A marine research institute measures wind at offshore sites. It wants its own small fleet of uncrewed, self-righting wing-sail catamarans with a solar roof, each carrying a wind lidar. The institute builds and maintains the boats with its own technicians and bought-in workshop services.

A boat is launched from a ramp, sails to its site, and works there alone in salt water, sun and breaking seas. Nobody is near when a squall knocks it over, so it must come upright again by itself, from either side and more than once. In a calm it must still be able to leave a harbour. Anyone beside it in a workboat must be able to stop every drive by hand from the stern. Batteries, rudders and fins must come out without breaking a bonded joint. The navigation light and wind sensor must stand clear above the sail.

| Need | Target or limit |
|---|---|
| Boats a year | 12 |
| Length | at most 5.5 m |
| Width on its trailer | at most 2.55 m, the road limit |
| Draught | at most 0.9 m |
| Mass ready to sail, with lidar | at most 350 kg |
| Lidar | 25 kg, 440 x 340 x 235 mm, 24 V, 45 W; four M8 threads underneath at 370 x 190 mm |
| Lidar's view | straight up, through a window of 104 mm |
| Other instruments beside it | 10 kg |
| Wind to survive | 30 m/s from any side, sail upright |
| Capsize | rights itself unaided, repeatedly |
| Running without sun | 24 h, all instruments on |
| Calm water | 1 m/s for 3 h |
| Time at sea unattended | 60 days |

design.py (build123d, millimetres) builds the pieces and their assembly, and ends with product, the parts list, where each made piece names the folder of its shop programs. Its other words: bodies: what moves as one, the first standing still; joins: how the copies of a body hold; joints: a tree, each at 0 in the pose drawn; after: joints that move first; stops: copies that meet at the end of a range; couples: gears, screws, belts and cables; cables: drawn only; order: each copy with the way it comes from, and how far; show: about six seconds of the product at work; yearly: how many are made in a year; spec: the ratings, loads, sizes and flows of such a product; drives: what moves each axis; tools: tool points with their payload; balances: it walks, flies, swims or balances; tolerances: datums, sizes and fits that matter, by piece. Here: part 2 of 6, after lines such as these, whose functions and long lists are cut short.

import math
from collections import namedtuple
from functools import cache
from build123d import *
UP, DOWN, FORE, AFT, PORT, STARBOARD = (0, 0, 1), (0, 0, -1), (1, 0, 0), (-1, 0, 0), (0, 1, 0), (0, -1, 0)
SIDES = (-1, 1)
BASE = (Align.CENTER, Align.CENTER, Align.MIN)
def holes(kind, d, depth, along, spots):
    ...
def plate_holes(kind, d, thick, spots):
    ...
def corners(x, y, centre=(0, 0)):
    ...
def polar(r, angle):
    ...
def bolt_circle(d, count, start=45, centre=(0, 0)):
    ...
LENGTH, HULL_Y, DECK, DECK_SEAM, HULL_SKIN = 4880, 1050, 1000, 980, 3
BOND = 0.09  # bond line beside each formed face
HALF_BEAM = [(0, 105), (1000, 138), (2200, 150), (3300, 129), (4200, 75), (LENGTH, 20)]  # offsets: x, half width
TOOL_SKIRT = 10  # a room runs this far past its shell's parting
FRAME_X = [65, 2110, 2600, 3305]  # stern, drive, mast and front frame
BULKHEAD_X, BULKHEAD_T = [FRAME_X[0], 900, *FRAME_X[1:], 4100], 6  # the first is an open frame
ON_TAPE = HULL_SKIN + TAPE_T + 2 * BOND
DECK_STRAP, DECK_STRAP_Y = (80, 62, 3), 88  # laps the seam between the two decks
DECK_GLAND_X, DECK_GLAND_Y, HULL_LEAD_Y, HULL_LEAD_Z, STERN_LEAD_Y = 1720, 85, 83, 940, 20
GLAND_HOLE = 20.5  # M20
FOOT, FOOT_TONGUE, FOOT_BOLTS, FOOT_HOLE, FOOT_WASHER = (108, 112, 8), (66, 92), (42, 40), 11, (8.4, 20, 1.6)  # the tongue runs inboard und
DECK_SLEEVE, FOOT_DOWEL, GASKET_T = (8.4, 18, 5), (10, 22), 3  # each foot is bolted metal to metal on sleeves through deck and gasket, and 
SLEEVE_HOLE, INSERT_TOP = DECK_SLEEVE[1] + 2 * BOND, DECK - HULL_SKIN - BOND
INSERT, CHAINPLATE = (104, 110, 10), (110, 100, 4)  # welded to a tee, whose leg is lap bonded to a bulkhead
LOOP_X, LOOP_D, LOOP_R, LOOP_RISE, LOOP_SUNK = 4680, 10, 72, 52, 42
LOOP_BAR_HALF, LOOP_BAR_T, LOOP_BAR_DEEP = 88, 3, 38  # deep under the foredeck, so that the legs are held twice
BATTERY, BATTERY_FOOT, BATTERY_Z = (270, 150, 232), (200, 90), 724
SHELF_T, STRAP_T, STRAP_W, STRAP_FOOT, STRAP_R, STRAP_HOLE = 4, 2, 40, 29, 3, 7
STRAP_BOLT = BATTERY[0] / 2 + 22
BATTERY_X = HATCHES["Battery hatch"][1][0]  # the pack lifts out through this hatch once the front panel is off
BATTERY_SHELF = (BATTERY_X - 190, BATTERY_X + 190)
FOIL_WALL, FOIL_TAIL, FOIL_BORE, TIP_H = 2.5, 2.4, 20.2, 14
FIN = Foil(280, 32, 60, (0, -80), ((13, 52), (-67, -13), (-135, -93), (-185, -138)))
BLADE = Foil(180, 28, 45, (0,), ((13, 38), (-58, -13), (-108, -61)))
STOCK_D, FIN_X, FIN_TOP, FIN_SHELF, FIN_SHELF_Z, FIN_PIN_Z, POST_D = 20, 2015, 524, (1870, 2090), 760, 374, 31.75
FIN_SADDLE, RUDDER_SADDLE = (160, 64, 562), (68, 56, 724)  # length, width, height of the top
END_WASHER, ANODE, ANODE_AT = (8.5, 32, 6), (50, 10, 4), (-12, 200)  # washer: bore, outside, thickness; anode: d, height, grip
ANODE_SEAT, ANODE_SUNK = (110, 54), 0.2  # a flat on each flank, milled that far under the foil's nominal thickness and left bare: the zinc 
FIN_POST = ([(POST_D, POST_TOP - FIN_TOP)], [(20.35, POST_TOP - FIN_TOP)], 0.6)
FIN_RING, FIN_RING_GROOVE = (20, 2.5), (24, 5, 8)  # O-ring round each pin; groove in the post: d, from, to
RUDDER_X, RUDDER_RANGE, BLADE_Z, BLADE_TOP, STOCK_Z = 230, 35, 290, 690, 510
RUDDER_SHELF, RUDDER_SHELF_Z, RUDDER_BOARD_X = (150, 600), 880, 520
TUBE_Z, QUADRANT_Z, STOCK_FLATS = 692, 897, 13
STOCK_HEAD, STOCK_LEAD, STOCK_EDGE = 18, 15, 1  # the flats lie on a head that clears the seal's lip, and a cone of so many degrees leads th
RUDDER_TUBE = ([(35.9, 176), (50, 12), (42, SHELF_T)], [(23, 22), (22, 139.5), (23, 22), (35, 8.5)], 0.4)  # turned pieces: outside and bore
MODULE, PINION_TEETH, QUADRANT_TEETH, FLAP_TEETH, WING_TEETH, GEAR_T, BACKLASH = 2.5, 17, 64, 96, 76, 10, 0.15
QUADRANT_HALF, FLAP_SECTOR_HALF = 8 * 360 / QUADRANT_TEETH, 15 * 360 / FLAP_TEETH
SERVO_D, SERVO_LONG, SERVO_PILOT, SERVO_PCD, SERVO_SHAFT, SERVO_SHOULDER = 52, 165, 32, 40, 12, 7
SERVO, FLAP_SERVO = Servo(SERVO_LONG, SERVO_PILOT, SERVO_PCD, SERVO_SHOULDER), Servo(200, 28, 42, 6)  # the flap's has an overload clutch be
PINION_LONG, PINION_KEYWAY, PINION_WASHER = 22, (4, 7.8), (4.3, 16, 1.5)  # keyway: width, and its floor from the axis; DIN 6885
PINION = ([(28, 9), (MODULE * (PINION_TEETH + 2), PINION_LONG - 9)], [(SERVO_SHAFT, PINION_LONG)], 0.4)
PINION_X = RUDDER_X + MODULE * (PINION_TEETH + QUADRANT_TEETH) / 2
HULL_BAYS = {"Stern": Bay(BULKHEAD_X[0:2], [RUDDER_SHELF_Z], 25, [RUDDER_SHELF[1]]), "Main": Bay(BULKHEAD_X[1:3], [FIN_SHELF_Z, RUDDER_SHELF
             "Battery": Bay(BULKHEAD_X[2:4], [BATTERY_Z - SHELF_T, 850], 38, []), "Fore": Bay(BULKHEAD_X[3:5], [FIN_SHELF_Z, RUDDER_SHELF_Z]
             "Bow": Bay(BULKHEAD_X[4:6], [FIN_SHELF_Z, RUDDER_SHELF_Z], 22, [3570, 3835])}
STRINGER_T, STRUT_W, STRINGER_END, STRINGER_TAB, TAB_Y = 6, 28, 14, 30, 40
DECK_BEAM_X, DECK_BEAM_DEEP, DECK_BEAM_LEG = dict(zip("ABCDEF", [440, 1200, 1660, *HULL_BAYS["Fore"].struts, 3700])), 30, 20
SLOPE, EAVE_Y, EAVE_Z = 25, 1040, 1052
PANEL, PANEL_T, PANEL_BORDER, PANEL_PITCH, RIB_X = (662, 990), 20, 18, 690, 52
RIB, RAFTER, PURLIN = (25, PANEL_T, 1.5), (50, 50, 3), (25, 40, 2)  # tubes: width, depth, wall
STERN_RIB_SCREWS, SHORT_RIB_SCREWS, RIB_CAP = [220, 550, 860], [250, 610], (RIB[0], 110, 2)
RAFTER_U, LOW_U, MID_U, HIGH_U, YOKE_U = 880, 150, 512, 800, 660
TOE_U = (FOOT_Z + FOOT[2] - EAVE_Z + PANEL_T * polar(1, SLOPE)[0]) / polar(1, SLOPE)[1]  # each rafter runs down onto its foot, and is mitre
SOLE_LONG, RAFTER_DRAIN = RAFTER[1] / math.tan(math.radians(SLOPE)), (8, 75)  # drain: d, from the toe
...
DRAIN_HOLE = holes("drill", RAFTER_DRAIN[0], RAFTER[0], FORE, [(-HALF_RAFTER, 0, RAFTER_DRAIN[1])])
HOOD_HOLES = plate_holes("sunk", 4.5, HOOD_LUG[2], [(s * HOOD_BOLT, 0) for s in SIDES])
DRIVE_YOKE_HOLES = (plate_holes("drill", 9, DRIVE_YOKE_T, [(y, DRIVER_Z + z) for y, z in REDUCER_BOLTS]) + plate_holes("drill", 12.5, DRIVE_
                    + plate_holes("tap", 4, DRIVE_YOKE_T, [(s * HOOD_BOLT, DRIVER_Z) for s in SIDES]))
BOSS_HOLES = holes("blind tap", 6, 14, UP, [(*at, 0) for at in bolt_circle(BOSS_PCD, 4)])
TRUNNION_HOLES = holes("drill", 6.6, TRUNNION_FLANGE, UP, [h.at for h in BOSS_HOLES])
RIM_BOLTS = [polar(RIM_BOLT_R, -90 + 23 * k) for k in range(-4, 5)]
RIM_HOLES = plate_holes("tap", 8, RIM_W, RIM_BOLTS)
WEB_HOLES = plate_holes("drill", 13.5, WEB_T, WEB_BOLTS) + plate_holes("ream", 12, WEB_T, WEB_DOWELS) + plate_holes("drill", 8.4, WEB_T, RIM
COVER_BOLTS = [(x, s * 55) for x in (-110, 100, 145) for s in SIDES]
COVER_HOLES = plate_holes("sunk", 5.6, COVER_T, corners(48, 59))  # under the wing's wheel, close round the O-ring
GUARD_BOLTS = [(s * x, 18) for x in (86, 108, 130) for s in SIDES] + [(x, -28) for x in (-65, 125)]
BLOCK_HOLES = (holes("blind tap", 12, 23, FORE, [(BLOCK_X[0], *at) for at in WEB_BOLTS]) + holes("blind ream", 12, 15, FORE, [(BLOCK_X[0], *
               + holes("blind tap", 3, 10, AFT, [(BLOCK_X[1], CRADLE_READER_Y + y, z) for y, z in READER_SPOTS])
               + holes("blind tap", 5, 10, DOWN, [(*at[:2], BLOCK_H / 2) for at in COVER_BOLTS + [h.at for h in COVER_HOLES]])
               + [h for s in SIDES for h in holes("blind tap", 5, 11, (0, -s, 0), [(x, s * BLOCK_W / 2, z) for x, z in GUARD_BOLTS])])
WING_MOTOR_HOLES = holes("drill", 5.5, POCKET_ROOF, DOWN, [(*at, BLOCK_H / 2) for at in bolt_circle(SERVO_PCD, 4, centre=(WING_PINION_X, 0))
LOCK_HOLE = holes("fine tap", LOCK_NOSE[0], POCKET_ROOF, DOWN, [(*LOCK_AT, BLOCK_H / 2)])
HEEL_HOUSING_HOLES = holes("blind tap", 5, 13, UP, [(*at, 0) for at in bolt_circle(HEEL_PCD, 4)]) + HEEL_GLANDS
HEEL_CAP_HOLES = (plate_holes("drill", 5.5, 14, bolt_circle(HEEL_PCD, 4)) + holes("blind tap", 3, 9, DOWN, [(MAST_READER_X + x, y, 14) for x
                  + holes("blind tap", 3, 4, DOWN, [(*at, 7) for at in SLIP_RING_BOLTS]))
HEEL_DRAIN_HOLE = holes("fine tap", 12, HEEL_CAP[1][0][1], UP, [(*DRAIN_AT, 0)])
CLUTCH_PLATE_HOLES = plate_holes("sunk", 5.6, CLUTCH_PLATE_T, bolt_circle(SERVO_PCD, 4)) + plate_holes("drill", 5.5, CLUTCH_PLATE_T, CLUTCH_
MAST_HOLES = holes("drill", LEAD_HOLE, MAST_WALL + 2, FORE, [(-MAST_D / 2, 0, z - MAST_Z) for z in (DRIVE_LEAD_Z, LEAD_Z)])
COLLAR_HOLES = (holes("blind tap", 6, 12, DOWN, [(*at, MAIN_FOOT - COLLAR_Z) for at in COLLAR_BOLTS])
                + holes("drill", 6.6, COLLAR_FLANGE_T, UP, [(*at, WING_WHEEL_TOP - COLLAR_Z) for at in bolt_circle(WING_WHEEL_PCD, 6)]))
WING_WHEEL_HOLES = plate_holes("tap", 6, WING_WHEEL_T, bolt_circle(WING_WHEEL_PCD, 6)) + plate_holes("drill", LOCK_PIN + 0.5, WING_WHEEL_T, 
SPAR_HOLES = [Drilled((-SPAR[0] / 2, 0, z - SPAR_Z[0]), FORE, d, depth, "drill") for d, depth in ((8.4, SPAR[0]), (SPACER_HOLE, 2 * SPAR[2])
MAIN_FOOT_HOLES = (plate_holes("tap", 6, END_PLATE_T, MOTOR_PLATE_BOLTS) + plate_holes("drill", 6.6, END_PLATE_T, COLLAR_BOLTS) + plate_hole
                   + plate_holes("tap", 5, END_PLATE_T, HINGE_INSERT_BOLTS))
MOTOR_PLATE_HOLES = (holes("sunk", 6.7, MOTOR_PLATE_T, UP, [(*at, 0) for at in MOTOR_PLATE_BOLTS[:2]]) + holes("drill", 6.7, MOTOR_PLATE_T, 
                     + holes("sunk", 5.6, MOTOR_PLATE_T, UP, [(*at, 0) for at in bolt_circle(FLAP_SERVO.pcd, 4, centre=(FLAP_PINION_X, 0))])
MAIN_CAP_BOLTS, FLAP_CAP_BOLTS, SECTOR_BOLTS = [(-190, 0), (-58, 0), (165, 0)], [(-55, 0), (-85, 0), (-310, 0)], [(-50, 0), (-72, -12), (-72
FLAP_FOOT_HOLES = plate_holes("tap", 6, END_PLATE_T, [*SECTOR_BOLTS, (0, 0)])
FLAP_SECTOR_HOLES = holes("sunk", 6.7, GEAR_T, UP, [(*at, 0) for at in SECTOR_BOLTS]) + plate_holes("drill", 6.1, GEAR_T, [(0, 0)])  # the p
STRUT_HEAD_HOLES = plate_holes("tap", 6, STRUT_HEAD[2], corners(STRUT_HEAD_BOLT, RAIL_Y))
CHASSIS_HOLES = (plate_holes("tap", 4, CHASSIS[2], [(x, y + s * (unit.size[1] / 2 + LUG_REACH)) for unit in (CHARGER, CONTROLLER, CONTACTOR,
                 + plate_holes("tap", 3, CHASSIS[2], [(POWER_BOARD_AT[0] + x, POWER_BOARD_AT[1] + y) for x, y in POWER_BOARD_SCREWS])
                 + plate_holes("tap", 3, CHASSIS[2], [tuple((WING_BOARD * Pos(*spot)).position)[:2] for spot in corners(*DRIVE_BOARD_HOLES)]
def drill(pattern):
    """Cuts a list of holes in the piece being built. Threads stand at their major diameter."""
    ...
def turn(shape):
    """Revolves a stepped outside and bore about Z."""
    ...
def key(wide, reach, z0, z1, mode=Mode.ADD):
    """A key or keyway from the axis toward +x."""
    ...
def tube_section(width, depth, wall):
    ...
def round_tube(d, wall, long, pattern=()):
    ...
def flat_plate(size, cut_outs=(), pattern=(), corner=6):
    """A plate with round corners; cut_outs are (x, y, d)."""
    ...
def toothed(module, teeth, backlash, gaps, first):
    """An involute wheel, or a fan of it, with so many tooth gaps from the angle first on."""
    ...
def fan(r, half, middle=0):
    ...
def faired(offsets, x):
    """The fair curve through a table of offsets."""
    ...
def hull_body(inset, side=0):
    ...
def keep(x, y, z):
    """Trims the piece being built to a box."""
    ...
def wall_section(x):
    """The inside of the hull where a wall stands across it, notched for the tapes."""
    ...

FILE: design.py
def bulkhead(x):
    with BuildPart() as wall:
        with BuildSketch():
            add(wall_section(x))
            with Locations((0, DECK - HULL_SKIN - BOND)):
                if x in FRAME_X:
                    Rectangle(INSERT[1] + 2, 2 * (INSERT[2] + BOND), mode=Mode.SUBTRACT)
                if x == FRAME_X[1]:
                    Rectangle(2 * DECK_STRAP_Y + DECK_STRAP[1] + 1, 2 * (DECK_STRAP[2] + BOND), mode=Mode.SUBTRACT)
            with Locations([(s * TAB_Y, top - BOND - STRINGER_T / 2) for bay in HULL_BAYS.values() for s, end in zip(SIDES, bay.span) if end == x for top in bay.tops]):
                Rectangle(STRINGER_TAB + 2 * BOND, STRINGER_T + 2 * BOND, mode=Mode.SUBTRACT)
            for y in BULKHEAD_FITTINGS.get(x, {}).values():
                with Locations((y, HULL_LEAD_Z)):
                    Circle(GLAND_HOLE / 2, mode=Mode.SUBTRACT)
            if x == BULKHEAD_X[0]:
                with Locations((0, 810)):
                    SlotOverall(120, 80, mode=Mode.SUBTRACT)
        extrude(amount=BULKHEAD_T, dir=UP)
        drill(BULKHEAD_GLANDS if x == BULKHEAD_X[1] else [])
    return wall.part


@cache
def make_stern_frame():
    return bulkhead(BULKHEAD_X[0])


@cache
def make_stern_bulkhead():
    return bulkhead(BULKHEAD_X[1])


@cache
def make_main_bulkhead():
    return bulkhead(BULKHEAD_X[2])


@cache
def make_mast_bulkhead():
    return bulkhead(BULKHEAD_X[3])


@cache
def make_front_bulkhead():
    return bulkhead(BULKHEAD_X[4])


@cache
def make_bow_bulkhead():
    return bulkhead(BULKHEAD_X[5])


def deck_beam(letter):
    x = DECK_BEAM_X[letter]
    foot = RUDDER_SHELF_Z + (SHELF_T + BOND) * (x < RUDDER_SHELF[1])
    with BuildPart() as beam:
        with BuildSketch():
            add(wall_section(x))
            with Locations((0, foot)):
                Rectangle(400, 400, align=(Align.CENTER, Align.MIN), mode=Mode.INTERSECT)
                RectangleRounded(2 * round(faired(HALF_BEAM, x) - HULL_SKIN - DECK_BEAM_LEG), 2 * (DECK - HULL_SKIN - DECK_BEAM_DEEP - foot), 25, mode=Mode.SUBTRACT)
        extrude(amount=BULKHEAD_T, dir=UP)
    return beam.part


@cache
def make_deck_beam_a():
    return deck_beam("A")


@cache
def make_deck_beam_b():
    return deck_beam("B")


@cache
def make_deck_beam_c():
    return deck_beam("C")


@cache
def make_deck_beam_d():
    return deck_beam("D")


@cache
def make_deck_beam_e():
    return deck_beam("E")


@cache
def make_deck_beam_f():
    return deck_beam("F")


def topsides(a, b, inset, corner=0):
    """The hull's plan from a to b, that far inside its skin."""
    edge = [(x, faired(HALF_BEAM, x) - HULL_SKIN - inset) for x in (a + (b - a) * k / 6 for k in range(7))]
    with BuildSketch() as plan:
        with BuildLine():
            for s in SIDES:
                Spline([(x, s * y) for x, y in edge])
            for x, y in (edge[0], edge[-1]):
                Line((x, -y), (x, y))
        make_face()
        if corner:
            fillet(plan.vertices(), corner)
    return plan.sketch


def stringer(bay):
    aft, fore = (x - s * (BULKHEAD_T / 2 + BOND) for s, x in zip(SIDES, bay.span))
    ends = [aft + STRINGER_END, *(x + s * STRUT_W / 2 for x in bay.struts for s in SIDES), fore - STRINGER_END]
    plan, windows = topsides(aft, fore, BOND), [topsides(a, b, bay.rail, 20) for a, b in zip(ends[::2], ends[1::2])]
    with BuildPart() as ladder:
        with BuildSketch():
            add(plan)
            add(windows, mode=Mode.SUBTRACT)
            with Locations([(x - s * BULKHEAD_T / 2, s * TAB_Y) for s, x in zip(SIDES, bay.span)]):
                Rectangle(2 * BULKHEAD_T, STRINGER_TAB)
        extrude(amount=STRINGER_T, dir=UP)
    return ladder.part


@cache
def make_stern_stringer():
    return stringer(HULL_BAYS["Stern"])


@cache
def make_main_stringer():
    return stringer(HULL_BAYS["Main"])


@cache
def make_battery_stringer():
    return stringer(HULL_BAYS["Battery"])


@cache
def make_fore_stringer():
    return stringer(HULL_BAYS["Fore"])


@cache
def make_bow_stringer():
    return stringer(HULL_BAYS["Bow"])


def shelf_outline(span, on=Location()):
    """A plate from topside to topside."""
    edge = [(x, faired(HALF_BEAM, (on * Pos(x, 0)).position.X) - HULL_SKIN - BOND) for x in (span[0], sum(span) / 2, span[1])]
    with BuildSketch() as outline:
        with BuildLine():
            for s in SIDES:
                ThreePointArc([(x, s * y) for x, y in edge])
            for x, y in edge[::2]:
                Line((x, -y), (x, y))
        make_face()
    return outline.sketch


@cache
def make_rudder_shelf():
    with BuildPart() as shelf:
        with BuildSketch():
            add(shelf_outline(RUDDER_SHELF))
            with Locations((RUDDER_X, 0)):
                Circle(RUDDER_TUBE[0][-1][0] / 2 + 0.1, mode=Mode.SUBTRACT)
            with Locations((PINION_X, 0)):
                Circle(SERVO_PILOT / 2 + 0.05, mode=Mode.SUBTRACT)
            with Locations(((PINION_X + RUDDER_BOARD_X) / 2 - 5, 0)):
                RectangleRounded(90, 170, 20, mode=Mode.SUBTRACT)
            with Locations([(x, s * 72) for x in (RUDDER_X + 40, RUDDER_BOARD_X + 10) for s in SIDES]):
                SlotOverall(100, 50, mode=Mode.SUBTRACT)
        extrude(amount=SHELF_T, dir=UP)
        drill(RUDDER_SHELF_HOLES)
    return shelf.part


@cache
def make_battery_shelf():
    with BuildPart() as shelf:
        with BuildSketch():
            add(shelf_outline(BATTERY_SHELF))
            with Locations((BATTERY_X, 0)):
                RectangleRounded(BATTERY_FOOT[0] + 0.6, BATTERY_FOOT[1] + 0.6, 10, mode=Mode.SUBTRACT)
            with Locations([(BATTERY_X, s * 100) for s in SIDES]):
                SlotOverall(320, 56, mode=Mode.SUBTRACT)
        extrude(amount=SHELF_T, dir=UP)
        drill(CLINCH_HOLES)
    return shelf.part


@cache
def make_fin_shelf():
    with BuildPart() as shelf:
        with BuildSketch():
            add(shelf_outline(FIN_SHELF))
            with Locations([(FIN_X + x, 0) for x in FIN.bores]):
                Circle(POST_D / 2 + 0.1, mode=Mode.SUBTRACT)
            with Locations([(sum(FIN_SHELF) / 2, s * 82) for s in SIDES]):
                RectangleRounded(164, 92, 20, mode=Mode.SUBTRACT)
        extrude(amount=SHELF_T, dir=UP)
    return shelf.part


@cache
def make_battery_strap():
    inner, top, t = BATTERY[0] / 2 + 1, BATTERY[2], STRAP_T
    half = [(inner + t + STRAP_FOOT, 0), (inner + t + STRAP_FOOT, t), (inner + t, t), (inner + t, top + t)]
    under = [(inner, top), (inner, 0)]
    with BuildPart() as strap:
        with BuildSketch(Plane.XZ) as profile:
            Polygon(*half, *[(-x, z) for x, z in half[::-1]], *[(-x, z) for x, z in under[::-1]], *under, align=None)
            for (x, z), r in zip(half[2:] + under, (STRAP_R, STRAP_R + t, STRAP_R, STRAP_R + t)):
                fillet([v for v in profile.vertices() if math.hypot(abs(v.X) - x, v.Y - z) < 0.01], r)
        extrude(amount=STRAP_W / 2, both=True)
        drill(plate_holes("drill", STRAP_HOLE, t, [(s * STRAP_BOLT, 0) for s in SIDES]))
    return strap.part


@cache
def make_deck_insert():
    return flat_plate(INSERT, [(*at, 24) for at in corners(21, 16)], INSERT_HOLES)


@cache
def make_chainplate():  # the adhesive keys into its holes
    return flat_plate(CHAINPLATE, [(s * 24, -14, 24) for s in SIDES], corner=3)


@cache
def make_deck_strap():
    return flat_plate(DECK_STRAP)


@cache
def make_bow_loop():
    with BuildPart() as loop:
        with BuildLine(Plane.XZ):
            Line((-LOOP_R, -LOOP_SUNK), (-LOOP_R, LOOP_RISE))
            ThreePointArc((-LOOP_R, LOOP_RISE), (0, LOOP_RISE + LOOP_R), (LOOP_R, LOOP_RISE))
            Line((LOOP_R, LOOP_RISE), (LOOP_R, -LOOP_SUNK))
        with BuildSketch(Plane((-LOOP_R, 0, -LOOP_SUNK))):
            Circle(LOOP_D / 2)
        sweep()
    return loop.part


@cache
def make_loop_bar():
    with BuildPart() as bar:
        with BuildSketch():
            add(shelf_outline((-LOOP_BAR_HALF, LOOP_BAR_HALF), LOOP_BAR_AT * Pos(0, 0, LOOP_BAR_T)))
            SlotOverall(110, 36, mode=Mode.SUBTRACT)
            with Locations([(s * LOOP_R, 0) for s in SIDES]):
                Circle(LOOP_D / 2 + 0.1, mode=Mode.SUBTRACT)
        extrude(amount=LOOP_BAR_T, dir=UP)
    return bar.part


# ---------------------------------------------------------------- fins, rudders and thruster

def foil_half(foil, x):
    """Half thickness of a four-digit NACA section with a blunt tail."""
    s = max(foil.nose - x, 0) / foil.chord
    return 5 * foil.thick * (0.2969 * s ** 0.5 - 0.126 * s - 0.3516 * s ** 2 + 0.2843 * s ** 3 - 0.1036 * s ** 4) + s * FOIL_TAIL / 2


def foil_section(foil, hollow=True):
    flank = [(x, foil_half(foil, x)) for x in (foil.nose - foil.chord * (k / 12) ** 2 for k in range(1, 13))]
    with BuildSketch() as section:
        with BuildLine():
            Spline(*flank[::-1], (foil.nose, 0), *[(x, -y) for x, y in flank])
            Line(flank[-1], (flank[-1][0], -flank[-1][1]))
        make_face()
        if hollow:
            with Locations([(x, 0) for x in foil.bores]):
                Circle(FOIL_BORE / 2, mode=Mode.SUBTRACT)
            for a, b in foil.cells:
                wall = [(x, foil_half(foil, x) - FOIL_WALL) for x in (a, (a + b) / 2, b)]
                with BuildLine():
                    for s in SIDES:
                        ThreePointArc([(x, s * y) for x, y in wall])
                    for x, y in wall[::2]:
                        Line((x, -y), (x, y))
                make_face(mode=Mode.SUBTRACT)
    return section.sketch


def anode_seat(foil):
    return foil.thick / 2 - ANODE_SUNK


def foil_length(foil, long, anode, pattern=()):
    x, _, z = anode[0].at
    with BuildPart() as blade:
        extrude(foil_section(foil), long, dir=UP)
        with Locations([(x, s * (anode_seat(foil) + 1), z) for s in SIDES]):
            Box(ANODE_SEAT[0], 2, ANODE_SEAT[1], mode=Mode.SUBTRACT)
        drill([*pattern, *anode])
    return blade.part


def foil_tip(foil):
    middle = Pos(foil.nose - 0.4 * foil.chord, 0, 0)
    outline = middle.inverse() * foil_section(foil, hollow=False).face()
    with BuildPart() as tip:
        loft([middle * Pos(0, 0, z) * outline.transform_geometry(Matrix([[fx, 0, 0, 0], [0, fy, 0, 0], [0, 0, 1, 0], [0, 0, 0, 1]]))
              for z, fx, fy in ((-TIP_H, 0.94, 0.55), (-TIP_H / 2, 0.98, 0.87), (0, 1, 1))])
        with Locations([(x, 0) for x in foil.bores]):
            Cylinder(FOIL_BORE / 2 - 0.2, TIP_H, align=BASE)
    return tip.part


@cache
def make_fin():
    return foil_length(FIN, FIN_TOP - TIP_H, ANODE_HOLE, FIN_HOLES)


@cache
def make_rudder_blade():
    return foil_length(BLADE, BLADE_TOP - BLADE_Z, BLADE_ANODE_HOLE, BLADE_HOLES)


STRUT_Z = (POD_Z + POD_PAD + STRUT_FOOT[2], RAIL_Z - STRUT_HEAD[2])


@cache
def make_thruster_strut():
    return foil_length(BLADE, STRUT_Z[1] - STRUT_Z[0], BLADE_ANODE_HOLE)


@cache
def make_fin_tip():
    return foil_tip(FIN)


@cache
def make_rudder_tip():
    return foil_tip(BLADE)


@cache
def make_fin_pin():
    with BuildPart() as pin:
        turn(FIN_PIN)
        drill(FIN_PIN_HOLES)
    return pin.part


@cache
def make_end_washer():
    bore, outside, thick = END_WASHER
    return round_tube(outside, (outside - bore) / 2, thick)


@cache
def make_fin_post():
    with BuildPart() as post:
        turn(FIN_POST)
        with Locations((0, 0, FIN_RING_GROOVE[1])):
            Cylinder(FIN_RING_GROOVE[0] / 2, FIN_RING_GROOVE[2] - FIN_RING_GROOVE[1], align=BASE, mode=Mode.SUBTRACT)
    return post.part


def saddle(size, bores, d):
    """A pad in the bilge, which seals and stiffens the keel where tubes pass."""
    middle = sum(bores) / len(bores)
    with BuildPart() as pad:
        with BuildSketch(Plane.XY.offset(size[2])):
            with Locations((middle, 0)):
                RectangleRounded(size[0], size[1], 16)
            with Locations([(x, 0) for x in bores]):
                Circle(d / 2 + BOND, mode=Mode.SUBTRACT)
        extrude(amount=-60)
        add(hull_body(ON_TAPE), mode=Mode.INTERSECT)
    return pad.part


@cache
def make_fin_saddle():
    return saddle(FIN_SADDLE, [FIN_X + x for x in FIN.bores], POST_D)


@cache
def make_rudder_saddle():
    return saddle(RUDDER_SADDLE, [RUDDER_X], RUDDER_TUBE[0][0][0])


STOCK_NECK = QUADRANT_Z - STOCK_Z - 1
STOCK_PROFILE = [(STOCK_D / 2 - STOCK_EDGE, 0), (STOCK_D / 2, STOCK_EDGE), (STOCK_D / 2, STOCK_NECK - (STOCK_D - STOCK_HEAD) / 2 / math.tan(math.radians(STOCK_LEAD))),
                 (STOCK_HEAD / 2, STOCK_NECK), (STOCK_HEAD / 2, STOCK_LONG - STOCK_EDGE), (STOCK_HEAD / 2 - STOCK_EDGE, STOCK_LONG)]


@cache
def make_rudder_stock():
    with BuildPart() as stock:
        with BuildSketch(Plane.XZ):
            Polygon((0, 0), *STOCK_PROFILE, (0, STOCK_LONG), align=None)
        revolve(axis=Axis.Z)
        with Locations([(0, s * (STOCK_FLATS + STOCK_D) / 2, QUADRANT_Z - STOCK_Z) for s in SIDES]):
            Box(STOCK_D, STOCK_D, GEAR_T, align=BASE, mode=Mode.SUBTRACT)
        drill(STOCK_HOLES)
    return stock.part


@cache
def make_rudder_tube():
    with BuildPart() as tube:
        turn(RUDDER_TUBE)
    return tube.part


def sector_teeth(teeth, half, module=MODULE, backlash=BACKLASH, middle=0):
    """A fan about an angle with a tooth gap on its middle and at both ends."""
    count = round(half * teeth / 360) + 1
    return toothed(module, teeth, backlash, 2 * count + 1, middle - count * 360 / teeth) & fan(module * teeth, half, middle)


def quadrant_outline(cut):
    with BuildSketch() as outline:
        add(sector_teeth(QUADRANT_TEETH, QUADRANT_HALF) if cut else fan(MODULE * (QUADRANT_TEETH / 2 + 1), QUADRANT_HALF))
        Circle(STOCK_D)
        add((Circle(STOCK_HEAD / 2 + 0.1, mode=Mode.PRIVATE) & Rectangle(2 * STOCK_D, STOCK_FLATS + 0.1, mode=Mode.PRIVATE)), mode=Mode.SUBTRACT)
        with Locations((47, 0)):
            Circle(16, mode=Mode.SUBTRACT)
    return outline.sketch


@cache
def make_rudder_quadrant(cut=True):
    with BuildPart() as quadrant:
        extrude(quadrant_outline(cut), GEAR_T, dir=UP)
    return quadrant.part


@cache
def make_pinion():
    hub, face = (long for _, long in PINION[0])
    with BuildPart() as pinion:
        turn(PINION)
        with BuildSketch(Plane.XY.offset(hub)):
            Circle(PINION[0][1][0])
            add(toothed(MODULE, PINION_TEETH, BACKLASH, PINION_TEETH, 180 / PINION_TEETH), mode=Mode.SUBTRACT)
        extrude(amount=face, dir=UP, mode=Mode.SUBTRACT)
        Box(PINION_KEYWAY[1], PINION_KEYWAY[0], PINION_LONG, align=(Align.MIN, Align.CENTER, Align.MIN), mode=Mode.SUBTRACT)
    return pinion.part


@cache
def make_strut_head():
    return flat_plate(STRUT_HEAD, [(STRUT_BORE_X, 0, 18)] + [(x, s * 56, 50) for x in (-32, 32) for s in SIDES], STRUT_HEAD_HOLES)


@cache
def make_strut_foot():
    return flat_plate(STRUT_FOOT, [(STRUT_BORE_X, 0, 18)] + [(*at, 6.6) for at in corners(*POD_BOLTS)], corner=24)


@cache
def make_propeller_guard():
    with BuildPart() as guard:
        with BuildSketch(Plane.XZ) as wall:
            Polygon((DUCT_R, 0), (DUCT_R + DUCT_WALL, 0), (DUCT_R + DUCT_WALL + 2, 20), (DUCT_R + 2, DUCT_LONG), (DUCT_R, DUCT_LONG), align=None)
            fillet(wall.vertices().sort_by(Axis.X)[-1], 60)
        revolve(axis=Axis.Z)
        with BuildSketch():
            Circle(POD_D / 2)
            with PolarLocations((DUCT_R + POD_D / 2) / 2, 4):
                Rectangle(DUCT_R - POD_D / 2 + 4, 9)
            Circle(12, mode=Mode.SUBTRACT)
        extrude(amount=DUCT_HUB_T)
        drill(plate_holes("drill", 4.5, DUCT_HUB_T, bolt_circle(DUCT_PCD, 4)))
    return guard.part

# ---------------------------------------------------------------- roof frame

def on_slope(u, n):
    """Distance from the centreline and height of a point of the roof."""
    c, s = polar(1, SLOPE)
    return (EAVE_Y - u * c + n * s, EAVE_Z + u * s + n * c)


RAFTER_TOP, RAFTER_UNDER = -PANEL_T - WELD_LAND, -PANEL_T - RAFTER[1] + WELD_LAND  # where plates end on a rafter's side


def straight_tube(section, long, pattern=()):
    with BuildPart() as tube:
        extrude(tube_section(*section), long)
        drill(pattern)
    return tube.part


def rafter(section, top_u, pattern=()):
    """From its toe up, with its upper wall toward -y."""
    half = section[1] / 2
    with BuildPart() as tube:
        extrude(tube_section(*section), top_u - TOE_U)
        with BuildSketch(Plane.YZ):
            Polygon((-half, 0), (half, 0), (half, SOLE_LONG), align=None)
        extrude(amount=section[0], both=True, mode=Mode.SUBTRACT)
        drill([*pattern, *DRAIN_HOLE])
    return tube.part


@cache
def make_rafter():
    return rafter(RAFTER, RAFTER_U, RAFTER_HOLES)


@cache
def make_mast_rafter():
    return rafter(RAFTER, SHORT_U)


@cache
def make_drive_rafter():
    return rafter(DRIVE_RAFTER, SHORT_U, DRIVE_RAFTER_HOLES)


@cache
def make_drive_post():
    return straight_tube(RAFTER, DRIVE_POST_Z[1] - DRIVE_POST_Z[0])


@cache
def make_roof_rib():
    return straight_tube(RIB, PANEL[1])


@cache
def make_stern_rib():
    return straight_tube(RIB, PANEL[1], STERN_RIB_HOLES)


@cache
def make_short_rib():
    return straight_tube(RIB, SHORT_RIB, SHORT_RIB_HOLES)


@cache
def make_rib_cap():
    return flat_plate(RIB_CAP, corner=3)


def tube_holes(tube):
    (_, deep, wall), inward = tube.section, (0, 0, -tube.side)
    spots = [(x - sum(tube.span) / 2, 0, tube.side * deep / 2) for x in tube.bolts]
    return holes("drill", TUBE_HOLE, deep, inward, spots) + holes("drill", tube.access, 2 * wall, inward, spots)


def purlin(tube, drains=()):
    with BuildPart() as bar:
        extrude(Plane.YZ * tube_section(*tube.section), (tube.span[1] - tube.span[0]) / 2, both=True)
        drill([*tube_holes(tube), *drains])
    return bar.part


@cache
def make_low_purlin():
    return purlin(LOW_PURLIN)


@cache
def make_high_purlin():
    return purlin(HIGH_PURLIN)


@cache
def make_mid_purlin():
    return purlin(MID_PURLIN)


@cache
def make_tie_purlin():
    return purlin(TIE_PURLIN)


@cache
def make_fore_purlin():
    return purlin(FORE_PURLIN)


@cache
def make_aft_rail():
    return purlin(AFT_RAIL, RAIL_DRAIN_HOLES)


@cache
def make_fore_rail():
    return purlin(FORE_RAIL)


def foot_plate(thick, pattern):
    with BuildPart() as foot:
        with BuildSketch() as outline:
            Rectangle(*FOOT[:2])
            Rectangle(*FOOT_TONGUE, align=(Align.CENTER, Align.MAX))
            fillet(outline.vertices(), 6)
        extrude(amount=thick)
        drill(pattern)
    return foot.part


@cache
def make_frame_foot():
    return foot_plate(FOOT[2], FOOT_HOLES)


@cache
def make_foot_gasket():
    return foot_plate(GASKET_T, plate_holes("drill", SLEEVE_HOLE, GASKET_T, corners(*FOOT_BOLTS)) + plate_holes("drill", FOOT_DOWEL[0] - 0.4, GASKET_T, DOWEL_SPOTS))


RIDGE_U = (RIDGE_Z - on_slope(0, RAFTER_TOP)[1]) / math.sin(math.radians(SLOPE))
CROWN = [(PEDESTAL, PIVOT_Z), (30, PIVOT_Z + BOSS_RING)]
LOW_Z, PEDESTAL_CHAMFER = on_slope(SHORT_U, RAFTER_TOP)[1], 18
LOW_CROWN, DRIVE_CROWN = [(PEDESTAL, LOW_Z), *CROWN], [(PEDESTAL + PEDESTAL_CHAMFER, LOW_Z), (PEDESTAL, LOW_Z + PEDESTAL_CHAMFER), *CROWN]


def yoke_outline(top_u, window, crown=(), apron=()):
    """The plate that ties two rafters at the ridge. window: y, z, length, height. With a crown it carries a boss."""
    half = [*apron, on_slope(YOKE_U, RAFTER_UNDER), on_slope(YOKE_U, RAFTER_TOP), on_slope(top_u, RAFTER_TOP), *crown]
    with BuildSketch() as outline:
        Polygon(*half, *[(-y, z) for y, z in half[::-1]], align=None)
        with Locations([(s * window[0], window[1]) for s in SIDES]):
            SlotOverall(*window[2:], mode=Mode.SUBTRACT)
        with Locations((0, PIVOT_Z if crown else STOP_Z)):
            Circle(BOSS_D / 2 + 0.1 if crown else BUTTON_HOLE / 2, mode=Mode.SUBTRACT)
    return outline.sketch


@cache
def make_ridge_yoke():
    with BuildPart() as yoke:
        extrude(yoke_outline(RIDGE_U, (150, 1328, 150, 56)), RIDGE_YOKE_T)
        drill(RIDGE_YOKE_HOLES)
    return yoke.part


@cache
def make_bearing_yoke():
    with BuildPart() as yoke:
        extrude(yoke_outline(RIDGE_U, (185, 1322, 90, 44), CROWN), YOKE_T)
    return yoke.part


@cache
def make_drive_yoke():
    with BuildPart() as yoke:
        extrude(yoke_outline(SHORT_U, (215, 1275, 100, 70), DRIVE_CROWN, DRIVE_APRON), DRIVE_YOKE_T)
        with Locations((0, DRIVER_Z)):
            Cylinder(REDUCER_NOSE[0] / 2 + 0.05, DRIVE_YOKE_T, align=BASE, mode=Mode.SUBTRACT)
        drill(DRIVE_YOKE_HOLES)
    return yoke.part


def notched_yoke(apron, window, thick, pattern=()):
    """A plate of the mast frame: deep under the notches, where the flap's sector dips in."""
    with BuildPart() as yoke:
        extrude(yoke_outline(SHORT_U, window, LOW_CROWN, [apron]), thick)
        with BuildSketch(Plane((0, PIVOT_Z, 0))) as sweep_:
            Circle(SECTOR_SWEEP)
            Rectangle(2 * PEDESTAL, 3 * SECTOR_SWEEP, mode=Mode.SUBTRACT)
            fillet([v for v in sweep_.vertices() if v.Y < -PEDESTAL], SWEEP_FILLET)
        extrude(amount=thick, mode=Mode.SUBTRACT)
        drill(pattern)
    return yoke.part


@cache
def make_mast_yoke():
    return notched_yoke(MAST_APRON, (252, 1276, 116, 80), MAST_YOKE_T)


@cache
def make_tray_yoke():
    return notched_yoke(TRAY_APRON, (252, 1292, 116, 60), YOKE_T, TRAY_YOKE_HOLES)


@cache
def make_ridge_plate():
    return flat_plate(RIDGE_PLATE, [(0, 0, 12.5)] + [(0, s * RIDGE_PLATE_BOLT, 6.6) for s in SIDES])


@cache
def make_mast_shelf():
    return flat_plate(MAST_SHELF, [(GNSS_AHEAD, s * GNSS_Y, 5.5) for s in SIDES], corner=15)


def plank_section():
    """Fluted on top, with a leg at each edge and one close to each side of the bolts, so that head and nut clamp through them."""
    top = PANEL_T - 1
    with BuildSketch() as section:
        with Locations((0, top - PLANK_WALL / 2)):
            Rectangle(PLANK_W, PLANK_WALL)
        with Locations([(x, top / 2) for x in (PLANK_WALL / 2 - PLANK_W / 2, PLANK_BOLT - PLANK_LEG, PLANK_BOLT + PLANK_LEG, PLANK_W / 2 - PLANK_WALL / 2)]):
            Rectangle(PLANK_WALL, top)
        with Locations([(PLANK_BOLT + 16 * (k - 7), top) for k in range(PLANK_FLUTES)]):
            Rectangle(12, 2)
    return section.sketch


@cache
def make_front_plank():
    with BuildPart() as plank:
        extrude(Plane.XZ * plank_section(), PANEL[0] / 2, both=True)
        drill(PLANK_HOLES)
    return plank.part


TRAY_HALF, TRAY_HIGH, TRAY_WINDOWS = (FORE_SPAN[1] - FORE_SPAN[0]) / 2, TRAY_TOP - TRAY_Z, [(-90, 160), (90, 160)]
TRAY_SIDE_WINDOW, TRAY_WINDOW_R, TRAY_HOLE = (115, 150, 160), 20, 9  # window: height of its middle, high, wide


@cache
def make_lidar_tray():
    with BuildPart() as tray:
        with BuildSketch(Plane.XZ):
            with Locations((0, TRAY_HIGH)):
                RectangleRounded(2 * TRAY_HALF, 2 * TRAY_HIGH, TRAY_R + TRAY_T)
                RectangleRounded(2 * (TRAY_HALF - TRAY_T), 2 * (TRAY_HIGH - TRAY_T), TRAY_R, mode=Mode.SUBTRACT)
            Rectangle(2 * TRAY_HALF + 2, 2 * TRAY_HIGH, mode=Mode.INTERSECT)
        extrude(amount=TRAY_W / 2, both=True)
        with BuildSketch(Plane.YZ):
            with Locations((0, -TRAY_FLANGE)):
                RectangleRounded(TRAY_W + 2 * (TRAY_R + TRAY_T), 2 * (TRAY_FLANGE + TRAY_T), TRAY_R + TRAY_T)
                RectangleRounded(TRAY_W + 2 * TRAY_R, 2 * TRAY_FLANGE, TRAY_R, mode=Mode.SUBTRACT)
            Rectangle(2 * TRAY_W, 2 * TRAY_FLANGE, mode=Mode.INTERSECT)
        extrude(amount=TRAY_FLANGE_HALF, both=True)
        with BuildSketch():
            for x, size in TRAY_WINDOWS:
                with Locations((x, 0)):
                    RectangleRounded(size, size, TRAY_WINDOW_R)
            with Locations(corners(*DAMPER_AT)):
                Circle(TRAY_HOLE / 2)
        extrude(amount=TRAY_T, mode=Mode.SUBTRACT)
        with BuildSketch(Plane.YZ):
            with Locations((0, TRAY_SIDE_WINDOW[0])):
                RectangleRounded(TRAY_SIDE_WINDOW[2], TRAY_SIDE_WINDOW[1], TRAY_WINDOW_R)
            with Locations([(s * TRAY_BOLT[0], TRAY_BOLT[1] - TRAY_Z) for s in SIDES]):
                Circle(TRAY_HOLE / 2)
        extrude(amount=TRAY_HALF, both=True, mode=Mode.SUBTRACT)
    return tray.part


@cache
def make_chassis_plate():
    return flat_plate(CHASSIS, [(*at, 5.5) for at in CHASSIS_BOLTS] + [(*BUFFER.spots[0], 36), (*tuple(WING_BOARD.position)[:2], 40), (*COMPUTER.spots[0], 110)], CHASSIS_HOLES)


# ---------------------------------------------------------------- righting axis

@cache
def make_pivot_boss():
    with BuildPart() as boss:
        turn(BOSS)
        drill(BOSS_HOLES)
    return boss.part


@cache
def make_trunnion():
    with BuildPart() as pin:
        turn(TRUNNION)
        drill(TRUNNION_HOLES)
    return pin.part


BUSH_SEAT_DEEP = PIVOT_BUSH[2] - PIVOT_BUSH[4] + 1
CABLE_WAY = holes("drill", CABLE_BORE, 40, FORE, [(BLOCK_X[0], 0, 0)])


def ring_groove(size, z):
    """For an O-ring, in a face that looks up."""
    with BuildSketch(Plane.XY.offset(z)) as groove:
        Circle((sum(size) + O_RING_GROOVE[0]) / 2)
        Circle((sum(size) - O_RING_GROOVE[0]) / 2, mode=Mode.SUBTRACT)
    extrude(groove.sketch, -O_RING_GROOVE[1], mode=Mode.SUBTRACT)


@cache
def make_cradle_block():
    with BuildPart() as block:
        with Locations((sum(BLOCK_X) / 2, 0, 0)):
            Box(BLOCK_X[1] - BLOCK_X[0], BLOCK_W, BLOCK_H)
        Cylinder(BLOCK_BORE / 2, BLOCK_H, mode=Mode.SUBTRACT)
        with Locations(Plane.XY.offset(BLOCK_H / 2)):
            Hole((TOP_BEARING[1] - SEAT_GRIP) / 2, TOP_BEARING[2])
        with Locations(Plane((0, 0, -BLOCK_H / 2), z_dir=DOWN)):
            Hole(LEG_D / 2 + 0.1, LEG_SOCKET)
        with BuildSketch(Plane.XY.offset(-BLOCK_H / 2)):
            for a, b in BLOCK_POCKETS:
                with Locations(((a + b) / 2, 0)):
                    RectangleRounded(b - a, BLOCK_POCKET_W, BLOCK_POCKET_R)
        extrude(amount=BLOCK_POCKET_DEEP, mode=Mode.SUBTRACT)
        with Locations(Plane((BLOCK_X[0], 0, 0), z_dir=AFT), Plane((BLOCK_X[1], 0, 0), z_dir=FORE)):
            Hole(PIVOT_BUSH[1] / 2, BUSH_SEAT_DEEP)
        with Locations((WING_PINION_X, 0, 0)):
            Cylinder(SERVO_PILOT / 2 + 0.05, BLOCK_H, mode=Mode.SUBTRACT)
        ring_groove(COVER_RING, BLOCK_H / 2)
        drill(BLOCK_HOLES + CABLE_WAY + WING_MOTOR_HOLES + LOCK_HOLE)
    return block.part


LEG = (LEG_D, LEG_WALL, PIVOT_Z - BLOCK_H / 2 + LEG_SOCKET - LEG_Z)


@cache
def make_cradle_leg():
    return round_tube(*LEG)


@cache
def make_heel_housing():
    with BuildPart() as housing:
        turn(HEEL_HOUSING)
        with Locations((0, 0, CIRCLIP_GROOVE[1])):
            Cylinder(CIRCLIP_GROOVE[0] / 2, CIRCLIP_GROOVE[2] - CIRCLIP_GROOVE[1], align=BASE, mode=Mode.SUBTRACT)
        drill(HEEL_HOUSING_HOLES)
    return housing.part


@cache
def make_heel_cap():
    with BuildPart() as cap:
        turn(HEEL_CAP)
        ring_groove(O_RING, HEEL_CAP[0][0][1])
        with BuildSketch(Plane((0, SUMP[0], HEEL_CAP[0][0][1]))):
            SlotOverall(*SUMP[1:], rotation=90)
        extrude(amount=-HEEL_CAP[1][1][1], mode=Mode.SUBTRACT)
        with BuildSketch(Plane((LEAD_SLOT[0], 0, HEEL_CAP[0][0][1]))):
            SlotOverall(*LEAD_SLOT[1:3])
        extrude(amount=-LEAD_SLOT[3], mode=Mode.SUBTRACT)
        drill(HEEL_CAP_HOLES + HEEL_DRAIN_HOLE)
    return cap.part


@cache
def make_heel_spacer():
    with BuildPart() as spacer:
        turn(HEEL_SPACER)
    return spacer.part


@cache
def make_cradle_cover():
    with BuildPart() as cover:
        with BuildSketch():
            with Locations((sum(COVER_X) / 2, 0)):
                RectangleRounded(COVER_X[1] - COVER_X[0], COVER_W, 12)
            Circle(COVER_BORE / 2, mode=Mode.SUBTRACT)
            for at, d in (((WING_PINION_X, 0), SERVO_D), (LOCK_AT, LOCK_NOSE[0] + 1)):
                with Locations(at):
                    Circle(d / 2, mode=Mode.SUBTRACT)
            with Locations(COVER_BOLTS):
                Circle(2.75, mode=Mode.SUBTRACT)
        extrude(amount=COVER_T)
        drill(COVER_HOLES)
    return cover.part


@cache
def make_cradle_guard():
    with BuildPart() as guard:
        with BuildSketch() as outline:
            Polygon(*GUARD_OUTLINE, align=None)
            fillet(outline.vertices(), 6)
            with Locations(GUARD_BOLTS):
                Circle(2.75, mode=Mode.SUBTRACT)
        extrude(amount=GUARD_T)
    return guard.part


def gear_guard(size, x, wheels, d, bolts):
    """A plate that fills the nips on both sides of a pinion. x: its middle; wheels: x, teeth."""
    return flat_plate(size, [(at - x, 0, MODULE * (teeth + 2) + 2 * NIP_GAP) for at, teeth in wheels], plate_holes("drill", d, size[2], [(at - x, y) for at, y in bolts]))


@cache
def make_wing_gear_guard():
    return gear_guard(*WING_GEAR_GUARD, [(0, WING_TEETH), (WING_PINION_X, PINION_TEETH)], 5.5, COVER_BOLTS[2:])


@cache
def make_flap_gear_guard():
    return gear_guard(*FLAP_GEAR_GUARD, [(HINGE_X, FLAP_TEETH), (FLAP_PINION_X, PINION_TEETH)], 6.6, MOTOR_PLATE_BOLTS[2:])


@cache
def make_sector_web():
    wide, half, corner = WEB_WINDOW
    windows = [fan(GATE_R + wide / 2, half, s * (FREE_SWING + half) - 90) for s in SIDES]
    with BuildSketch() as openings:
        add(windows)
        Circle(GATE_R - wide / 2, mode=Mode.SUBTRACT)
        fillet(openings.vertices(), corner)
    with BuildPart() as web:
        with BuildSketch():
            Circle(WEB_R)
            with Locations((0, BLOCK_H / 2 - 2)):
                Rectangle(2 * WEB_R, WEB_R, align=(Align.CENTER, Align.MIN), mode=Mode.SUBTRACT)
            with Locations((0, BOSS_D / 2)):
                SlotCenterToCenter(BOSS_D, BOSS_D + 4, rotation=90, mode=Mode.SUBTRACT)  # rises past the boss
            add(openings.sketch, mode=Mode.SUBTRACT)
            with PolarLocations(125, 2, -110, 80):
                Circle(32, mode=Mode.SUBTRACT)
        extrude(amount=WEB_T)
        drill(WEB_HOLES)
    return web.part


@cache
def make_sector_rim(cut=True):
    teeth = sector_teeth(SECTOR_TEETH, RIM_HALF, RIGHTING_MODULE, RIGHTING_BACKLASH, -90) if cut else fan(RIGHTING_MODULE * (SECTOR_TEETH / 2 + 1), RIM_HALF, -90)
    with BuildSketch() as inside:
        Circle(RIM_INNER)
        with Locations(RIM_BOLTS):
            Circle(RIM_LUG_R, mode=Mode.SUBTRACT)
        fillet([v for v in inside.vertices() if any(math.isclose(math.dist((v.X, v.Y), at), RIM_LUG_R) for at in RIM_BOLTS) and math.isclose(math.hypot(v.X, v.Y), RIM_INNER)], 8)
    with BuildPart() as rim:
        with BuildSketch():
            add(teeth)
            add(inside.sketch, mode=Mode.SUBTRACT)
        extrude(amount=RIM_W, dir=UP)
        drill(RIM_HOLES)
    return rim.part


def spline_section(play=0):
    count, minor, major, wide = SPLINE
    with BuildSketch() as section:
        with PolarLocations(major / 2, count):
            Rectangle(major / 2, wide - play)
        Circle((major - 2 * play) / 2, mode=Mode.INTERSECT)
        Circle((minor - play) / 2)
    return section.sketch


@cache
def make_pinion_guard():  # it keeps fingers and spray out of the mesh
    (near, far), (reach, wide, grip), outside = HOOD_Z, HOOD_LUG, HOOD_R + HOOD_WALL
    with BuildPart() as guard:
        for r, high, z0, z1, mode in ((outside, HOOD_SIDE, near, far, Mode.ADD), (outside, HOOD_FRONT, far - HOOD_WALL, far, Mode.ADD), (HOOD_R, HOOD_FRONT, near, far - HOOD_WALL, Mode.SUBTRACT)):
            with BuildSketch(Plane.XY.offset(z0)):
                Circle(r)
                split(bisect_by=Plane.XZ)
                Rectangle(2 * r, high, align=(Align.CENTER, Align.MIN))
            extrude(amount=z1 - z0, mode=mode)
        with BuildSketch(Plane.XZ):
            Polygon((HOOD_R, 0), (reach, 0), (reach, grip), (HOOD_R, grip + reach - HOOD_R), align=None)
            mirror(about=Plane.YZ)
        extrude(amount=wide / 2, both=True)
        drill(HOOD_HOLES + holes("drill", 2 * HOOD_HOLES[0].d, reach - HOOD_R, UP, [h.at for h in HOOD_HOLES]))
    return guard.part


@cache
def make_righting_pinion():
    with BuildPart() as pinion:
        turn(DRIVER)
        extrude(toothed(RIGHTING_MODULE, DRIVER_TEETH, RIGHTING_BACKLASH, DRIVER_TEETH, 180 / DRIVER_TEETH), DRIVER_W, dir=UP, mode=Mode.INTERSECT)
        extrude(spline_section(), DRIVER_W, dir=UP, mode=Mode.SUBTRACT)
    return pinion.part


@cache
def make_clutch_plate():
    return round_tube(CLUTCH_D, (CLUTCH_D - SERVO_PILOT - 0.1) / 2, CLUTCH_PLATE_T, CLUTCH_PLATE_HOLES)


# ---------------------------------------------------------------- wing

def by_height(pair, z):
    return pair[0] + (pair[1] - pair[0]) * (z - WING_FOOT) / (WING_HEAD - WING_FOOT)


def closed(edges, side):
    """A wing section from its port half: whole, or that half run on past the chord line."""
    nose, tail = edges[0] @ 0, edges[-1] @ 1
    if side:
        corner = [tail, (tail.X - 1, -TOOL_SKIRT), (nose.X + 1, -TOOL_SKIRT), nose]
        return Wire([*edges, *(Edge.make_line(a, b) for a, b in zip(corner, corner[1:]))])
    return Wire([*edges, *([Edge.make_line(tail, (tail.X, -tail.Y))] if tail.Y > BOND else []), *(e.mirror(Plane.XZ) for e in edges[::-1])])


FLANK_CENTRE = Vector(MAIN_CREST, MAIN_HALF - FLANK_R)
FLANK_END = math.degrees(math.atan2(FLANK_R - MAIN_HALF, MAIN_TAIL - MAIN_CREST))


def on_flank(angle, out=0):
    return FLANK_CENTRE + Vector(polar(FLANK_R + out, angle))


def flank_angle(x):
    return math.degrees(math.acos((x - MAIN_CREST) / FLANK_R))


def main_section(z, inset=0, side=0):
    """An elliptic nose, one arc as flank, and a round tail."""
    nose = by_height(MAIN_NOSE, z) - inset
    on_tail = lambda a: Vector(MAIN_TAIL, 0) + Vector(polar(MAIN_TAIL_R - inset, a))
    edges = [Edge.make_ellipse(nose, MAIN_HALF - inset, Plane((MAIN_CREST, 0, 0)), 0, 90),
             Edge.make_three_point_arc(*(on_flank(a, -inset) for a in (90, (90 + FLANK_END) / 2, FLANK_END))),
             Edge.make_three_point_arc(on_tail(FLANK_END), on_tail(150), on_tail(180))]
    return closed(edges, side)


FLAP_LEAN = math.degrees(math.atan(FLAP_WEDGE))
FLAP_EDGE_CENTRE = Vector(0, FLAP_EDGE_HALF) - Vector(polar(FLAP_EDGE_R, 90 + FLAP_LEAN))  # from the end of the flat flank
FLAP_EDGE_LONG = math.sqrt(FLAP_EDGE_R ** 2 - FLAP_EDGE_CENTRE.Y ** 2) - FLAP_EDGE_CENTRE.X


def flap_half(x, z):
    """Half thickness on the flap's flat flank."""
    return FLAP_EDGE_HALF + FLAP_WEDGE * (by_height(FLAP_TAIL, z) - FLAP_EDGE_LONG + x)


def flap_section(z, inset=0, side=0):
    """About the hinge: a round nose, a flat flank, and an arc into the trailing edge."""
    nose, centre, r = -FLAP_NOSE - inset, FLAP_EDGE_CENTRE + Vector(FLAP_EDGE_LONG - by_height(FLAP_TAIL, z), 0), FLAP_EDGE_R - inset
    flank = lambda x: (x, flap_half(x, z) - inset * math.hypot(1, FLAP_WEDGE))
    first, last = 90 + FLAP_LEAN, 90 + math.degrees(math.acos(((-2.5 if side else 0.8) - centre.Y) / r))
    edge = [centre + Vector(polar(r, a)) for a in (first, (first + last) / 2, last)]
    return closed([Edge.make_bezier((nose, 0), (nose, 0.62 * flank(nose)[1]), flank(-FLAP_NOSE - 25 - inset / 2), flank(-FLAP_SHOULDER)),
                   Edge.make_line(flank(-FLAP_SHOULDER), edge[0]), Edge.make_three_point_arc(*edge)], side)


def between(low, high):
    """The face from an edge of the foot to its like at the head: flat, round or ruled."""
    if low.geom_type == GeomType.LINE:
        return Face(Wire.make_polygon([low @ 0, low @ 1, high @ 1, high @ 0]))
    return Face.extrude(low, high @ 0 - low @ 0) if low.geom_type == GeomType.CIRCLE else Face.make_surface_from_curves(low, high)


@cache
def element(section, inset):
    """The port half of a wing element, a little longer than its skin."""
    foot, head = (Pos(0, 0, z) * section(z, inset, 1) for z in (WING_FOOT - 15, WING_HEAD + 15))
    return Solid(Shell([Face(foot), Face(head), *map(between, foot.edges(), head.edges())])).fix()


def skin_holes(side, lead_x, edge_x):
    """The strips' leads pass through the flank, the hinges' spacers through the edge at the slot."""
    way = 1 if edge_x < -FLAP_SHOULDER else -1
    return holes("drill", 10, 60, (0, -side, 0), [(lead_x, side * 60, LEAD_Z)]) + holes("drill", SPACER_HOLE, 24, (way, 0, 0), [(edge_x - way, 0, z) for z in HINGE_Z])


MAIN_SKIN = (main_section, MAIN_FOOT + END_PLATE_T + BOND, MAIN_LEAD_X, MAIN_TAIL - MAIN_TAIL_R)
FLAP_SKIN = (flap_section, WING_FOOT + END_PLATE_T + BOND, FLAP_STRIP_X, -FLAP_NOSE)


def wing_skin(kind, side):
    section, foot, lead_x, edge_x = kind
    with BuildPart() as skin:
        add(element(section, 0))
        keep((-800, 400), (BOND, 100), (foot, WING_HEAD))
        add(element(section, WING_SKIN), mode=Mode.SUBTRACT)
        drill(skin_holes(1, lead_x, edge_x))
        if side < 0:
            mirror(about=Plane.XZ, mode=Mode.REPLACE)
    return skin.part


@cache
def make_main_skin_left():
    return wing_skin(MAIN_SKIN, 1)


@cache
def make_main_skin_right():
    return wing_skin(MAIN_SKIN, -1)


@cache
def make_flap_skin_left():
    return wing_skin(FLAP_SKIN, 1)


@cache
def make_flap_skin_right():
    return wing_skin(FLAP_SKIN, -1)


MAIN_SPAR_X, FLAP_SPAR_X = HINGE_X + FORK_X[1] + SPAR_REACH, LUG_X - SPAR_REACH


@cache
def make_main_rib():
    with BuildPart() as rib:
        with BuildSketch():
            add(Face(main_section(WING_HEAD, WING_SKIN + BOND)))
            with Locations(((MAIN_SPAR_X + MAIN_CREST) / 2, 0)):
                Rectangle(MAIN_CREST - MAIN_SPAR_X, 2 * MAIN_HALF, mode=Mode.INTERSECT)
            Circle(MAST_D / 2 + 0.1, mode=Mode.SUBTRACT)
            with Locations((MAIN_SPAR_X, 0)):
                Rectangle(SPAR[0], SPAR[1] + 0.2, mode=Mode.SUBTRACT)
            with Locations((-105, 0)):
                SlotOverall(100, 34, mode=Mode.SUBTRACT)
            with Locations((72, 0)):
                SlotOverall(70, 34, rotation=90, mode=Mode.SUBTRACT)
        extrude(amount=RIB_T, dir=UP)
    return rib.part


def flap_rib(z):
    end = by_height(FLAP_TAIL, z) - FLAP_RIB_SHORT
    with BuildPart() as rib:
        with BuildSketch():
            add(Face(flap_section(z + RIB_T, WING_SKIN + BOND)))
            Rectangle(2 * end, 2 * MAIN_HALF, mode=Mode.INTERSECT)
            with Locations((FLAP_SPAR_X, 0)):
                Rectangle(SPAR[0] + 0.2, SPAR[1] + 0.2, mode=Mode.SUBTRACT)
            with Locations((FLAP_STRIP_X + 35, 0)):
                SlotOverall(190, 2 * flap_half(FLAP_STRIP_X - 60, z) - 13, mode=Mode.SUBTRACT)
        extrude(amount=RIB_T, dir=UP)
    return rib.part

@cache
def make_flap_rib_a():
    return flap_rib(FLAP_RIB_Z[0])


@cache
def make_flap_rib_b():
    return flap_rib(FLAP_RIB_Z[1])


@cache
def make_flap_rib_c():
    return flap_rib(FLAP_RIB_Z[2])


@cache
def make_flap_rib_d():
    return flap_rib(FLAP_RIB_Z[3])


@cache
def make_flap_rib_e():
    return flap_rib(FLAP_RIB_Z[4])


@cache
def make_wing_spar():
    with BuildPart() as spar:
        extrude(tube_section(*SPAR), SPAR_Z[1] - SPAR_Z[0])
        drill(SPAR_HOLES)
    return spar.part


MAST = (MAST_D, MAST_WALL, MAST_TOP - MAST_Z)


@cache
def make_mast():
    return round_tube(*MAST, MAST_HOLES)


@cache
def make_mast_plug():
    return round_tube(MAST_D - 2 * (MAST_WALL + BOND), (MAST_D - CONDUIT[0]) / 2 - MAST_WALL - 2 * BOND, MAST_PLUG_T)


def liner_outline(out, leg=LINER_LEG):
    """Round the flap's motor and on toward the mast, that far outside the bay."""
    (x, y), (ahead, aside) = polar(LINER_R + out, 90 + LINER_FLARE), polar(leg, LINER_FLARE)
    with BuildSketch() as outline:
        with Locations((FLAP_PINION_X, 0)):
            Circle(LINER_R + out)
            Polygon((x, -y), (x + ahead, -y - aside), (x + ahead, y + aside), (x, y), align=None)
    return outline.sketch


LINER_Z = MAIN_FOOT + END_PLATE_T + BOND
LINER_H = LINER_TOP - LINER_WALL - BOND - LINER_Z


@cache
def make_motor_liner():
    with BuildPart() as liner:
        extrude(liner_outline(LINER_WALL), LINER_H, dir=UP)
        extrude(liner_outline(0, LINER_LEG + 1), LINER_H, dir=UP, mode=Mode.SUBTRACT)
        with Locations((MOTOR_PLATE_BOLTS[-1][0], 0)):
            Box(LINER_NOTCH[0], MAST_D, LINER_NOTCH[1], align=BASE, mode=Mode.SUBTRACT)
    return liner.part


@cache
def make_liner_lid():
    with BuildPart() as lid:
        extrude(liner_outline(LINER_WALL), LINER_WALL, dir=UP)
        Cylinder(MAST_D / 2 + BOND, LINER_WALL, align=BASE, mode=Mode.SUBTRACT)
    return lid.part


@cache
def make_mast_heel():
    with BuildPart() as heel:
        turn(MAST_HEEL)
        key(*HEEL_KEYWAY, 0, MAST_HEEL[1][0][1], Mode.SUBTRACT)
    return heel.part


@cache
def make_mast_collar():
    with BuildPart() as collar:
        turn(MAST_COLLAR)
        drill(COLLAR_HOLES)
    return collar.part


@cache
def make_wing_wheel():
    with BuildPart() as wheel:
        turn(WING_WHEEL)
        extrude(toothed(MODULE, WING_TEETH, BACKLASH, WING_TEETH, 0), WING_WHEEL_T, dir=UP, mode=Mode.INTERSECT)
        drill(WING_WHEEL_HOLES)
    return wheel.part


@cache
def make_main_foot_plate():
    with BuildPart() as plate:
        with BuildSketch():
            add(Face(main_section(MAIN_FOOT)))
            with Locations(((HINGE_X + MAIN_TAIL) / 2 + 10, 0)):
                SlotCenterToCenter(MAIN_TAIL - HINGE_X + 20, 2 * MAIN_TAIL_R + 2)
            Circle(MAST_D / 2 + 0.1, mode=Mode.SUBTRACT)
            with Locations((FLAP_PINION_X, 0)):
                Circle(SERVO_D / 2 + 0.05, mode=Mode.SUBTRACT)
        extrude(amount=END_PLATE_T, dir=UP)
        with Locations((FLAP_PINION_X, 0)):
            Cylinder(MOTOR_RING_SEAT[0] / 2, MOTOR_RING_SEAT[1], align=BASE, mode=Mode.SUBTRACT)
        drill(MAIN_FOOT_HOLES)
    return plate.part


def motor_flange(bore, thick, pattern):
    """Closes the opening through which the flap's motor comes out of the wing."""
    with BuildPart() as plate:
        with BuildSketch():
            add(Face(main_section(MAIN_FOOT)))
            with Locations((sum(MOTOR_PLATE_X) / 2, 0)):
                Rectangle(MOTOR_PLATE_X[1] - MOTOR_PLATE_X[0], 2 * MAIN_HALF, mode=Mode.INTERSECT)
            with Locations((FLAP_PINION_X, 0)):
                Circle(bore / 2 + 0.05, mode=Mode.SUBTRACT)
        extrude(amount=thick, dir=UP)
        drill(pattern)
    return plate.part


@cache
def make_motor_plate():
    return motor_flange(FLAP_SERVO.pilot, MOTOR_PLATE_T, MOTOR_PLATE_HOLES)


@cache
def make_motor_gasket():
    return motor_flange(SERVO_D, MOTOR_GASKET_T, plate_holes("drill", 6.2, MOTOR_GASKET_T, MOTOR_PLATE_BOLTS))


@cache
def make_flap_foot_plate():
    with BuildPart() as plate:
        with BuildSketch():
            add(Face(flap_section(WING_FOOT)))
            with Locations((-FLAP_NOSE, 0)):
                SlotCenterToCenter(2 * FLAP_NOSE, 2 * MAIN_TAIL_R + 2)
        extrude(amount=END_PLATE_T, dir=UP)
        drill(FLAP_FOOT_HOLES)
    return plate.part


FLAP_STOP_TOUCH = on_flank(flank_angle(FLAP_STOP_X), FLAP_STOP[0] / 2 + 0.02) - Vector(HINGE_X, 0)
FLAP_STOP_R, FLAP_STOP_ANGLE = FLAP_STOP_TOUCH.length, FLAP_RANGE + math.degrees(math.atan2(FLAP_STOP_TOUCH.Y, FLAP_STOP_TOUCH.X))
FLAP_STOP_HOLES = plate_holes("ream", FLAP_STOP[0], GEAR_T, [polar(FLAP_STOP_R, s * FLAP_STOP_ANGLE) for s in SIDES])


@cache
def make_flap_sector(cut=True):
    with BuildPart() as sector:
        with BuildSketch():
            add(sector_teeth(FLAP_TEETH, FLAP_SECTOR_HALF) if cut else fan(MODULE * (FLAP_TEETH / 2 + 1), FLAP_SECTOR_HALF))
            with Locations((SECTOR_BOLTS[-1][0] / 2, 0)):
                SlotCenterToCenter(-SECTOR_BOLTS[-1][0], 44)
            with Locations([h.at[:2] for h in FLAP_STOP_HOLES]):
                Circle(16)
            with PolarLocations(80, 3, -36, 108):
                Circle(19, mode=Mode.SUBTRACT)
        extrude(amount=GEAR_T, dir=UP)
        drill(FLAP_SECTOR_HOLES + FLAP_STOP_HOLES)
    return sector.part


def head_cap(section, high, pockets, pattern):
    with BuildPart() as cap:
        extrude(Face(section(WING_HEAD)), high, dir=UP)
        for x, long, wide, deep in pockets:
            with BuildSketch(Plane((x, 0, 0))):
                SlotOverall(long, wide)
            extrude(amount=deep, mode=Mode.SUBTRACT)
        drill(pattern)
    return cap.part
